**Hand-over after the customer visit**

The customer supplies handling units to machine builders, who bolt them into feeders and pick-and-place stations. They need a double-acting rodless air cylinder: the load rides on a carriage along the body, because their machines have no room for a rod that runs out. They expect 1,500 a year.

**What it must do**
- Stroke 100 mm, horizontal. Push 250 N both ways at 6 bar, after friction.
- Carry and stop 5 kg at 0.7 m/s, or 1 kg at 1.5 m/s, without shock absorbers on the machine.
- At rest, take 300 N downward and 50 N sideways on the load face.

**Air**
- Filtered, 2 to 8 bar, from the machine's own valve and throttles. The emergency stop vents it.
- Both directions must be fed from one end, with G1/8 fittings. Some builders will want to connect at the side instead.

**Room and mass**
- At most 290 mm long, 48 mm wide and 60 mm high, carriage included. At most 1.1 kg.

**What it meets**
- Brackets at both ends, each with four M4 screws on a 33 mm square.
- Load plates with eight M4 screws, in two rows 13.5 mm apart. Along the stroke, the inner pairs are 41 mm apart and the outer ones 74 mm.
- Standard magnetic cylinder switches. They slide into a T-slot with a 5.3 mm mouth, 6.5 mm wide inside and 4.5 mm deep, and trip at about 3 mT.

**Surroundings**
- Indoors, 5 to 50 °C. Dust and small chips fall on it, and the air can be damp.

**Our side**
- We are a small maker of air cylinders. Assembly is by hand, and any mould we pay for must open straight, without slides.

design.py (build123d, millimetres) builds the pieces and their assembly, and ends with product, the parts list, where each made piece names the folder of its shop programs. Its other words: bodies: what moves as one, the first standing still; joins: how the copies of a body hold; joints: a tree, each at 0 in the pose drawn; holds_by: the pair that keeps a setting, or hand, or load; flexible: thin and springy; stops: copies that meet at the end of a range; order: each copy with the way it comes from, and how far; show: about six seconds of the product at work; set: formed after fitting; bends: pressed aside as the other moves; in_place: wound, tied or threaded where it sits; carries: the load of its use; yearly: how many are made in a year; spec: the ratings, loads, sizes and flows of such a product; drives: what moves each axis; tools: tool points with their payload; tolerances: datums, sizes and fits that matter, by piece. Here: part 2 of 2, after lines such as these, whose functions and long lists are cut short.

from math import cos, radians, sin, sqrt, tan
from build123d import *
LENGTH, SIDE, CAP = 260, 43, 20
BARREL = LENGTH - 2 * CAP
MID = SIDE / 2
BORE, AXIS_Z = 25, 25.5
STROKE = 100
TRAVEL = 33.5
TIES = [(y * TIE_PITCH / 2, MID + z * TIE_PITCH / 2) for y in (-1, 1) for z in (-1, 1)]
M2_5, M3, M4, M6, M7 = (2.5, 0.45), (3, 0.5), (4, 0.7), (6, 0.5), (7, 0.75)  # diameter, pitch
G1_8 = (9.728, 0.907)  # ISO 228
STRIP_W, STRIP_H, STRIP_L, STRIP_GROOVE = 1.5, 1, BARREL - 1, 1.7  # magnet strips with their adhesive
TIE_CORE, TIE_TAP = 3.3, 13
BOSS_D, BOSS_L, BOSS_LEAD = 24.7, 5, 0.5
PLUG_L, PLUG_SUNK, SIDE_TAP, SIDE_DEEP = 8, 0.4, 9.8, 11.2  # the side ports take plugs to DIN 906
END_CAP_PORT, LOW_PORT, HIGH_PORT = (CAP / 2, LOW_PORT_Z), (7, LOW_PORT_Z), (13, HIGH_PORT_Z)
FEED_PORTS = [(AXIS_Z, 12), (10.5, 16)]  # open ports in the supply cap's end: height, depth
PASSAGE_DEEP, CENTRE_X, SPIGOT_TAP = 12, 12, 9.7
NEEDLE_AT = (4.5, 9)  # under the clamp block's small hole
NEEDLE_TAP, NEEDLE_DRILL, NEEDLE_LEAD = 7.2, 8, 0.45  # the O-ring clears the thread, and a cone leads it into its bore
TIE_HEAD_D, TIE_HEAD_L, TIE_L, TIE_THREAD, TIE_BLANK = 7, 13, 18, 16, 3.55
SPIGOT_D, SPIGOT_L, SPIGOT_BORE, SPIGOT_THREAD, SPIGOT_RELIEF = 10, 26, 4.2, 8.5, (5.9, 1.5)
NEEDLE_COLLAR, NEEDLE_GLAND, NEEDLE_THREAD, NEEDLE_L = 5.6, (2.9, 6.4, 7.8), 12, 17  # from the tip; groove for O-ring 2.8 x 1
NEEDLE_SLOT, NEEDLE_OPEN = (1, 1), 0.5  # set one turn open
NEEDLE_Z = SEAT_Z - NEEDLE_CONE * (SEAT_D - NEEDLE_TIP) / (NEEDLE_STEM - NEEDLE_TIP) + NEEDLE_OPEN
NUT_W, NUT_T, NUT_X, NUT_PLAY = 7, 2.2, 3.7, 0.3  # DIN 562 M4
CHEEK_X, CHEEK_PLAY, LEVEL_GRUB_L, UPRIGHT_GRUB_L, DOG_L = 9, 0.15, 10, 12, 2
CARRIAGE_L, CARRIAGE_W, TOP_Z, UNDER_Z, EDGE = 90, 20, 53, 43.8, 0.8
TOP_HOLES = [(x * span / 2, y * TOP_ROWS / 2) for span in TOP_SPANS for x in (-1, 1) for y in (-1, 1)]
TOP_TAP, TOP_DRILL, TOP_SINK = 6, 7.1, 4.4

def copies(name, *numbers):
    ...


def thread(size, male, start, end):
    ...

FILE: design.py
def cap_threads(side, ports):
    return [thread(M7, False, (-BOSS_L, 0, AXIS_Z), (SPIGOT_TAP - BOSS_L, 0, AXIS_Z)), thread(M6, False, (*NEEDLE_AT, SIDE), (*NEEDLE_AT, SIDE - NEEDLE_TAP)),
            *[thread(G1_8, False, (x, side * MID, z), (x, side * (MID - SIDE_TAP), z)) for x, z in ports]]


def cap_steps(n, cap, side, plugs, balls):
    """A cap with all that goes into it; n: 1 left, 2 right."""
    inward = [-side, 0, 0]
    return [{"group": f"needle {n}", "steps": [{"put": [f"Cushion needle-{n}"]}, {"put": [f"Needle O-ring-{n}"], "from": [0, 0, -1], "travel": 12}]},
            {"group": f"spigot {n}", "steps": [{"put": [f"Cushion spigot-{n}"]}, {"put": [f"Buffer-{n}"], "from": [side, 0, 0], "travel": 12}]},
            {"group": f"cap {n}", "steps": [
                {"put": [cap]},
                *[{"put": [name], "from": way, "travel": 10} for name, way in balls],
                {"put": plugs, "from": [0, -1, 0], "travel": 12},
                {"put": [f"@needle {n}"], "from": [0, 0, 1], "travel": 25},
                {"put": [f"@spigot {n}"], "from": inward, "travel": 12},
                {"put": [f"Cap O-ring-{n}", f"Passage O-ring-{n}"], "from": inward, "travel": 35}]},
            {"put": [f"@cap {n}"], "from": [side, 0, 0], "travel": 55},
            {"put": copies("Cap screw", *range(4 * n - 3, 4 * n + 1)), "from": [side, 0, 0], "travel": 35}]


def clamp_steps(n, side):
    return [{"group": f"clamp {n}", "steps": [
                {"put": [f"Clamp block-{n}"]},
                {"put": copies("Square nut", n, n + 2), "from": [0, 0, -1], "travel": 12},
                {"put": [f"Inner band screw-{n}"], "from": [0, 0, 1], "travel": 15},  # run in to its depth here
                {"put": [f"Outer band screw-{n}"], "from": [-side, 0, 0], "travel": 14}]},  # started here, and set last: the left one to 0.1 N m, then the right one until the band lies flat
            # The outer band's end is hooked over the sill, and the dog into the inner band; the right block draws that band taut, until its dog drops into the cap.
            {"put": [f"@clamp {n}"], "from": [0, 0, 1], "travel": 20},
            {"put": copies("Clamp screw", 2 * n - 1, 2 * n), "from": [0, 0, 1], "travel": 15}]


def piston_steps(n, side):
    return [{"group": f"piston {n}", "steps": [{"put": [f"Piston-{n}"]}, {"put": [f"Piston seal-{n}", f"Cushion seal-{n}"], "from": [side, 0, 0], "travel": 10}]},
            {"put": [f"@piston {n}"], "from": [side, 0, 0], "travel": 50}]


TO_LEFT, TO_RIGHT = -STROKE / 2 - TRAVEL, STROKE / 2 - TRAVEL
NEEDLES = [(1, "left needle", -1, "End cap-1"), (2, "right needle", 1, "Supply cap-1")]
SHUT, WIDE_OPEN = -360 * NEEDLE_OPEN / M6[1], 360 * (SIDE - NEEDLE_Z - NEEDLE_L) / M6[1]  # on its seat; against the clamp block

product = {
    "name": "Rodless pneumatic cylinder 25 x 100",
    "yearly": 1500,
    "pieces": {
        "Barrel": {"folder": "barrel", "material": "aluminium 6063-T6", "finish": "aluminium",
                   "threads": [thread(M4, False, (end * BARREL / 2, y, z), (end * (BARREL / 2 - TIE_TAP), y, z)) for end in (-1, 1) for y, z in TIES]},
        "End cap": {"folder": "end_cap", "material": "aluminium 6061-T6", "finish": "aluminium", "threads": cap_threads(1, [END_CAP_PORT])},
        "Supply cap": {"folder": "supply_cap", "material": "aluminium 6061-T6", "finish": "aluminium", "threads": cap_threads(-1, [LOW_PORT, HIGH_PORT])},
        "Carriage": {"folder": "carriage", "material": "aluminium 6063-T6", "finish": "aluminium",
                     "threads": [thread(M4, False, (x, y, TOP_Z), (x, y, TOP_Z - TOP_TAP)) for x, y in TOP_HOLES]},
        "Piston": {"folder": "piston", "material": "acetal (POM)", "finish": "white plastic"},
        "Band wedge": {"folder": "band_wedge", "material": "acetal (POM)", "finish": "white plastic"},
        "Bearing strip": {"folder": "bearing_strip", "material": "acetal (POM)", "finish": "black plastic"},
        "Wiper": {"folder": "wiper", "material": "acetal (POM)", "finish": "#9aa1b0 plastic"},
        "Clamp block": {"folder": "clamp_block", "material": "PA6-GF30", "finish": "#8c98a6 plastic"},
        # A straight profile that takes no set: its dip is elastic, and travels with the yoke
        "Inner band": {"folder": "inner_band", "material": "TPU", "finish": "black rubber", "set": True},
        # Flat strip, rolled full hard and so magnetic: its hump is elastic, and travels with the carriage
        "Outer band": {"folder": "outer_band", "material": "stainless spring steel 301", "finish": "stainless steel", "flexible": True},
        "Cap screw": {"folder": "cap_screw", "material": "bolt steel 23MnB4", "finish": "zinc steel", "threads": [thread(M4, True, (0, 0, -TIE_L), (0, 0, TIE_THREAD - TIE_L))]},
        "Cushion spigot": {"folder": "cushion_spigot", "material": "aluminium 6061-T6", "finish": "aluminium", "threads": [thread(M7, True, (0, 0, -SPIGOT_THREAD), (0, 0, -SPIGOT_RELIEF[1]))]},
        "Cushion needle": {"folder": "cushion_needle", "material": "brass C360", "finish": "brass", "threads": [thread(M6, True, (0, 0, NEEDLE_THREAD), (0, 0, NEEDLE_L))]},
        "Buffer": {"folder": "buffer", "material": "rubber NBR", "finish": "black rubber"},
        "Piston seal": {"bought": "pneumatic U-cup piston seal 25x18x3.5, NBR 80", "material": "rubber NBR", "finish": "black rubber", "grams": 0.7},
        "Cushion seal": {"bought": "floating pneumatic cushion seal 10x15x4 with bypass flutes, NBR 90", "material": "rubber NBR", "finish": "black rubber", "grams": 0.3},
        "Cap O-ring": {"bought": "ORING 21x2", "material": "rubber NBR"},
        "Passage O-ring": {"bought": "ORING 6x1.5", "material": "rubber NBR"},
        "Needle O-ring": {"bought": "ORING 2.8x1", "material": "rubber NBR"},
        # Its material is ferrite bonded in rubber
        "Magnet strip": {"bought": f"self-adhesive flexible magnet strip {STRIP_W} x {STRIP_H}, cut to {STRIP_L}", "material": "rubber", "finish": "black rubber", "grams": 1.2},
        "Switch magnet": {"bought": "MAGNET 4x10"},
        "Sealing ball": {"bought": "BALL 4"},
        "Port plug": {"bought": "DIN 906 hexagon socket pipe plug R1/8 x 8 with thread sealant", "material": "steel", "finish": "nickel", "grams": 3.5,
                      "threads": [thread(G1_8, True, (0, 0, 0), (0, 0, -PLUG_L))]},
        "Square nut": {"bought": "DIN 562 thin square nut M4", "material": "steel", "finish": "blackened steel", "grams": 0.6, "threads": [thread(M4, False, (0, 0, -NUT_T / 2), (0, 0, NUT_T / 2))]},
        "Clamp screw": {"bought": "ISO4762 M3x10", "finish": "zinc steel"},
        "Wiper screw": {"bought": "ISO4762 M2.5x8", "finish": "blackened steel"},
        "Piston screw": {"bought": "ISO10642 M3x20"},
        "Outer band screw": {"bought": "ISO4026 M4x10", "finish": "blackened steel"},
        "Inner band screw": {"bought": "ISO 4028 dog point set screw M4x12", "material": "steel", "finish": "blackened steel", "grams": 0.8,
                             "threads": [thread(M4, True, (0, 0, 0), (0, 0, DOG_L - UPRIGHT_GRUB_L))]},
    },
    # The barrel's profile is ordered as cylinder tube: its bore is never under size.
    "tolerances": {"Barrel": {"features": [{"at": [0, 0, AXIS_Z - BORE / 2], "size": "H12"}]}},
    "bodies": {
        "frame": ["Barrel-1"],
        "carriage": ["Carriage-1", *[c for name in ("Piston", "Piston seal", "Cushion seal", "Piston screw", "Switch magnet", "Band wedge", "Bearing strip", "Wiper") for c in copies(name)],
                     *copies("Wiper screw", 1, 2, 3, 4)],
        **{name: [f"Cushion needle-{n}", f"Needle O-ring-{n}"] for n, name, _, _ in NEEDLES},
    },
    # Screws and spigots go in with medium thread locker; the cushion needles don't.
    "joins": [*[[c, "Barrel-1", "glue"] for c in copies("Magnet strip")],
              *[[c, "Outer band-1", "magnet"] for c in copies("Magnet strip")],
              *[[c, "Carriage-1", "glue"] for c in copies("Switch magnet")],
              *[[c, "Carriage-1", "snap"] for c in copies("Band wedge")],
              *[[c, "Carriage-1", "press"] for c in copies("Piston")],
              *[[c, f"Clamp block-{n}", "press"] for n in (1, 2) for c in copies("Square nut", n, n + 2)],
              ["Sealing ball-1", "End cap-1", "press"], ["Sealing ball-2", "Supply cap-1", "press"], ["Sealing ball-3", "End cap-1", "press"]],
    "joints": [{"name": "stroke", "type": "slide", "on": "frame", "moves": "carriage", "at": [TRAVEL, 0, AXIS_Z], "axis": [1, 0, 0], "range": [TO_LEFT, TO_RIGHT]},
               *[{"name": name, "type": "screw", "on": "frame", "moves": name, "at": [side * (BARREL / 2 + NEEDLE_AT[0]), side * NEEDLE_AT[1], SIDE], "axis": [0, 0, 1],
                  "pitch": M6[1], "range": [SHUT, WIDE_OPEN], "holds_by": [f"Needle O-ring-{n}", cap]} for n, name, side, cap in NEEDLES]],
    "stops": [{"joint": "stroke", "at": TO_LEFT, "between": ["Piston-1", "Buffer-1"]}, {"joint": "stroke", "at": TO_RIGHT, "between": ["Piston-2", "Buffer-2"]},
              *[{"joint": name, "at": at, "between": [f"Cushion needle-{n}", other]} for n, name, _, cap in NEEDLES for at, other in ((SHUT, cap), (WIDE_OPEN, f"Clamp block-{n}"))]],
    "bends": [*[["Inner band-1", c] for c in ("Carriage-1", *copies("Piston"), *copies("Piston seal"), *copies("Band wedge"))],
              *[["Outer band-1", c] for c in ("Carriage-1", *copies("Wiper"), *copies("Band wedge"))]],
    # Supply: filtered air at 2 to 8 bar from the machine's 5/2 valve; no electrics. 491 mm2 give 295 N at 6 bar and 393 N at 8, less 15% friction.
    # The cushions are 19 long and take 1.2 J: 5 kg at 0.7 m/s, or 1 kg at 1.5 m/s. The machine's throttles set that speed; more needs its shock absorbers.
    "drives": [{"joint": "stroke", "by": ["Barrel-1", "Piston-1"], "rated": 250, "peak": 333, "speed": 1500, "brake": False}],
    "tools": [{"on": "Carriage-1", "at": [TRAVEL, 0, TOP_Z], "payload_kg": 5}],
    # In use it is bolted to its machine by the threads in the cap screws' heads. 300 N down and 50 N sideways are ratings at rest.
    "carries": [{"on": ["Carriage-1"], "newtons": 300}],
    "order": [
        {"put": ["Barrel-1"]},
        {"put": copies("Magnet strip"), "from": [0, 0, 1], "travel": 10},
        {"group": "slide", "steps": [
            {"put": ["Carriage-1"]},
            {"put": ["Switch magnet-1"], "from": [0, -1, 0], "travel": 10},
            {"put": ["Switch magnet-2"], "from": [0, 1, 0], "travel": 10},
            {"put": ["Band wedge-1"], "from": [-1, 0, 0], "travel": 35},
            {"put": ["Band wedge-2"], "from": [1, 0, 0], "travel": 35},
            {"put": copies("Bearing strip"), "from": [1, 0, 0], "travel": 95},
            {"put": ["Inner band-1"], "in_place": "threaded"},  # straight through the open yoke; the pistons then slide in under it
            *piston_steps(1, -1), *piston_steps(2, 1),
            {"put": copies("Piston screw"), "from": [0, -1, 0], "travel": 25}]},
        {"put": ["@slide"], "from": [1, 0, 0], "travel": 245},
        *cap_steps(1, "End cap-1", -1, ["Port plug-1"], [("Sealing ball-1", [0, 1, 0]), ("Sealing ball-3", [0, 0, -1])]),
        *cap_steps(2, "Supply cap-1", 1, copies("Port plug", 2, 3), [("Sealing ball-2", [0, 1, 0])]),
        {"put": ["Outer band-1"], "in_place": "threaded"},
        {"put": ["Wiper-1"], "from": [-1, 0, 0], "travel": 10},
        {"put": copies("Wiper screw", 1, 2), "from": [-1, 0, 0], "travel": 12},
        {"put": ["Wiper-2"], "from": [1, 0, 0], "travel": 10},
        {"put": copies("Wiper screw", 3, 4), "from": [1, 0, 0], "travel": 12},
        *clamp_steps(1, -1), *clamp_steps(2, 1),
    ],
    "show": [{"move": {"stroke": TO_RIGHT}, "seconds": 0.6}, {"move": {"stroke": TO_LEFT}, "seconds": 1.5}, {"move": {"stroke": TO_RIGHT}, "seconds": 1.5},
             {"move": {"stroke": TO_LEFT}, "seconds": 1.2}, {"move": {"stroke": 0}, "seconds": 1.2}],
    "spec": {
        "size": [LENGTH, SIDE, TOP_Z],
        "grams": 916,
        "mates": [["Supply cap-1", "G1/8"], ["Carriage-1", "M4"]],
        "work": [{"drive": "stroke", "by": "fluid", "out": "stroke", "travel": STROKE, "newtons": 250, "rated": 295}],
        "loads": [{"on": "Carriage-1", "newtons": 300, "way": [0, 0, -1], "at": [TRAVEL, 0, TOP_Z]},
                  {"on": "Carriage-1", "newtons": 50, "way": [0, 1, 0], "at": [TRAVEL, 0, TOP_Z]}, {"in": "Barrel-1", "bar": 8}],
        "flows": [{"of": "air", "bar": 8, "in": [LENGTH / 2 - 2, 0, FEED_PORTS[1][0]], "out": [-BARREL / 2 + 40, 0, AXIS_Z], "bore": 3},
                  {"of": "air", "bar": 8, "in": [LENGTH / 2 - 2, 0, AXIS_Z], "out": [BARREL / 2 - 40, 0, AXIS_Z], "open": {"stroke": TO_LEFT}, "bore": 3}],
    },
}
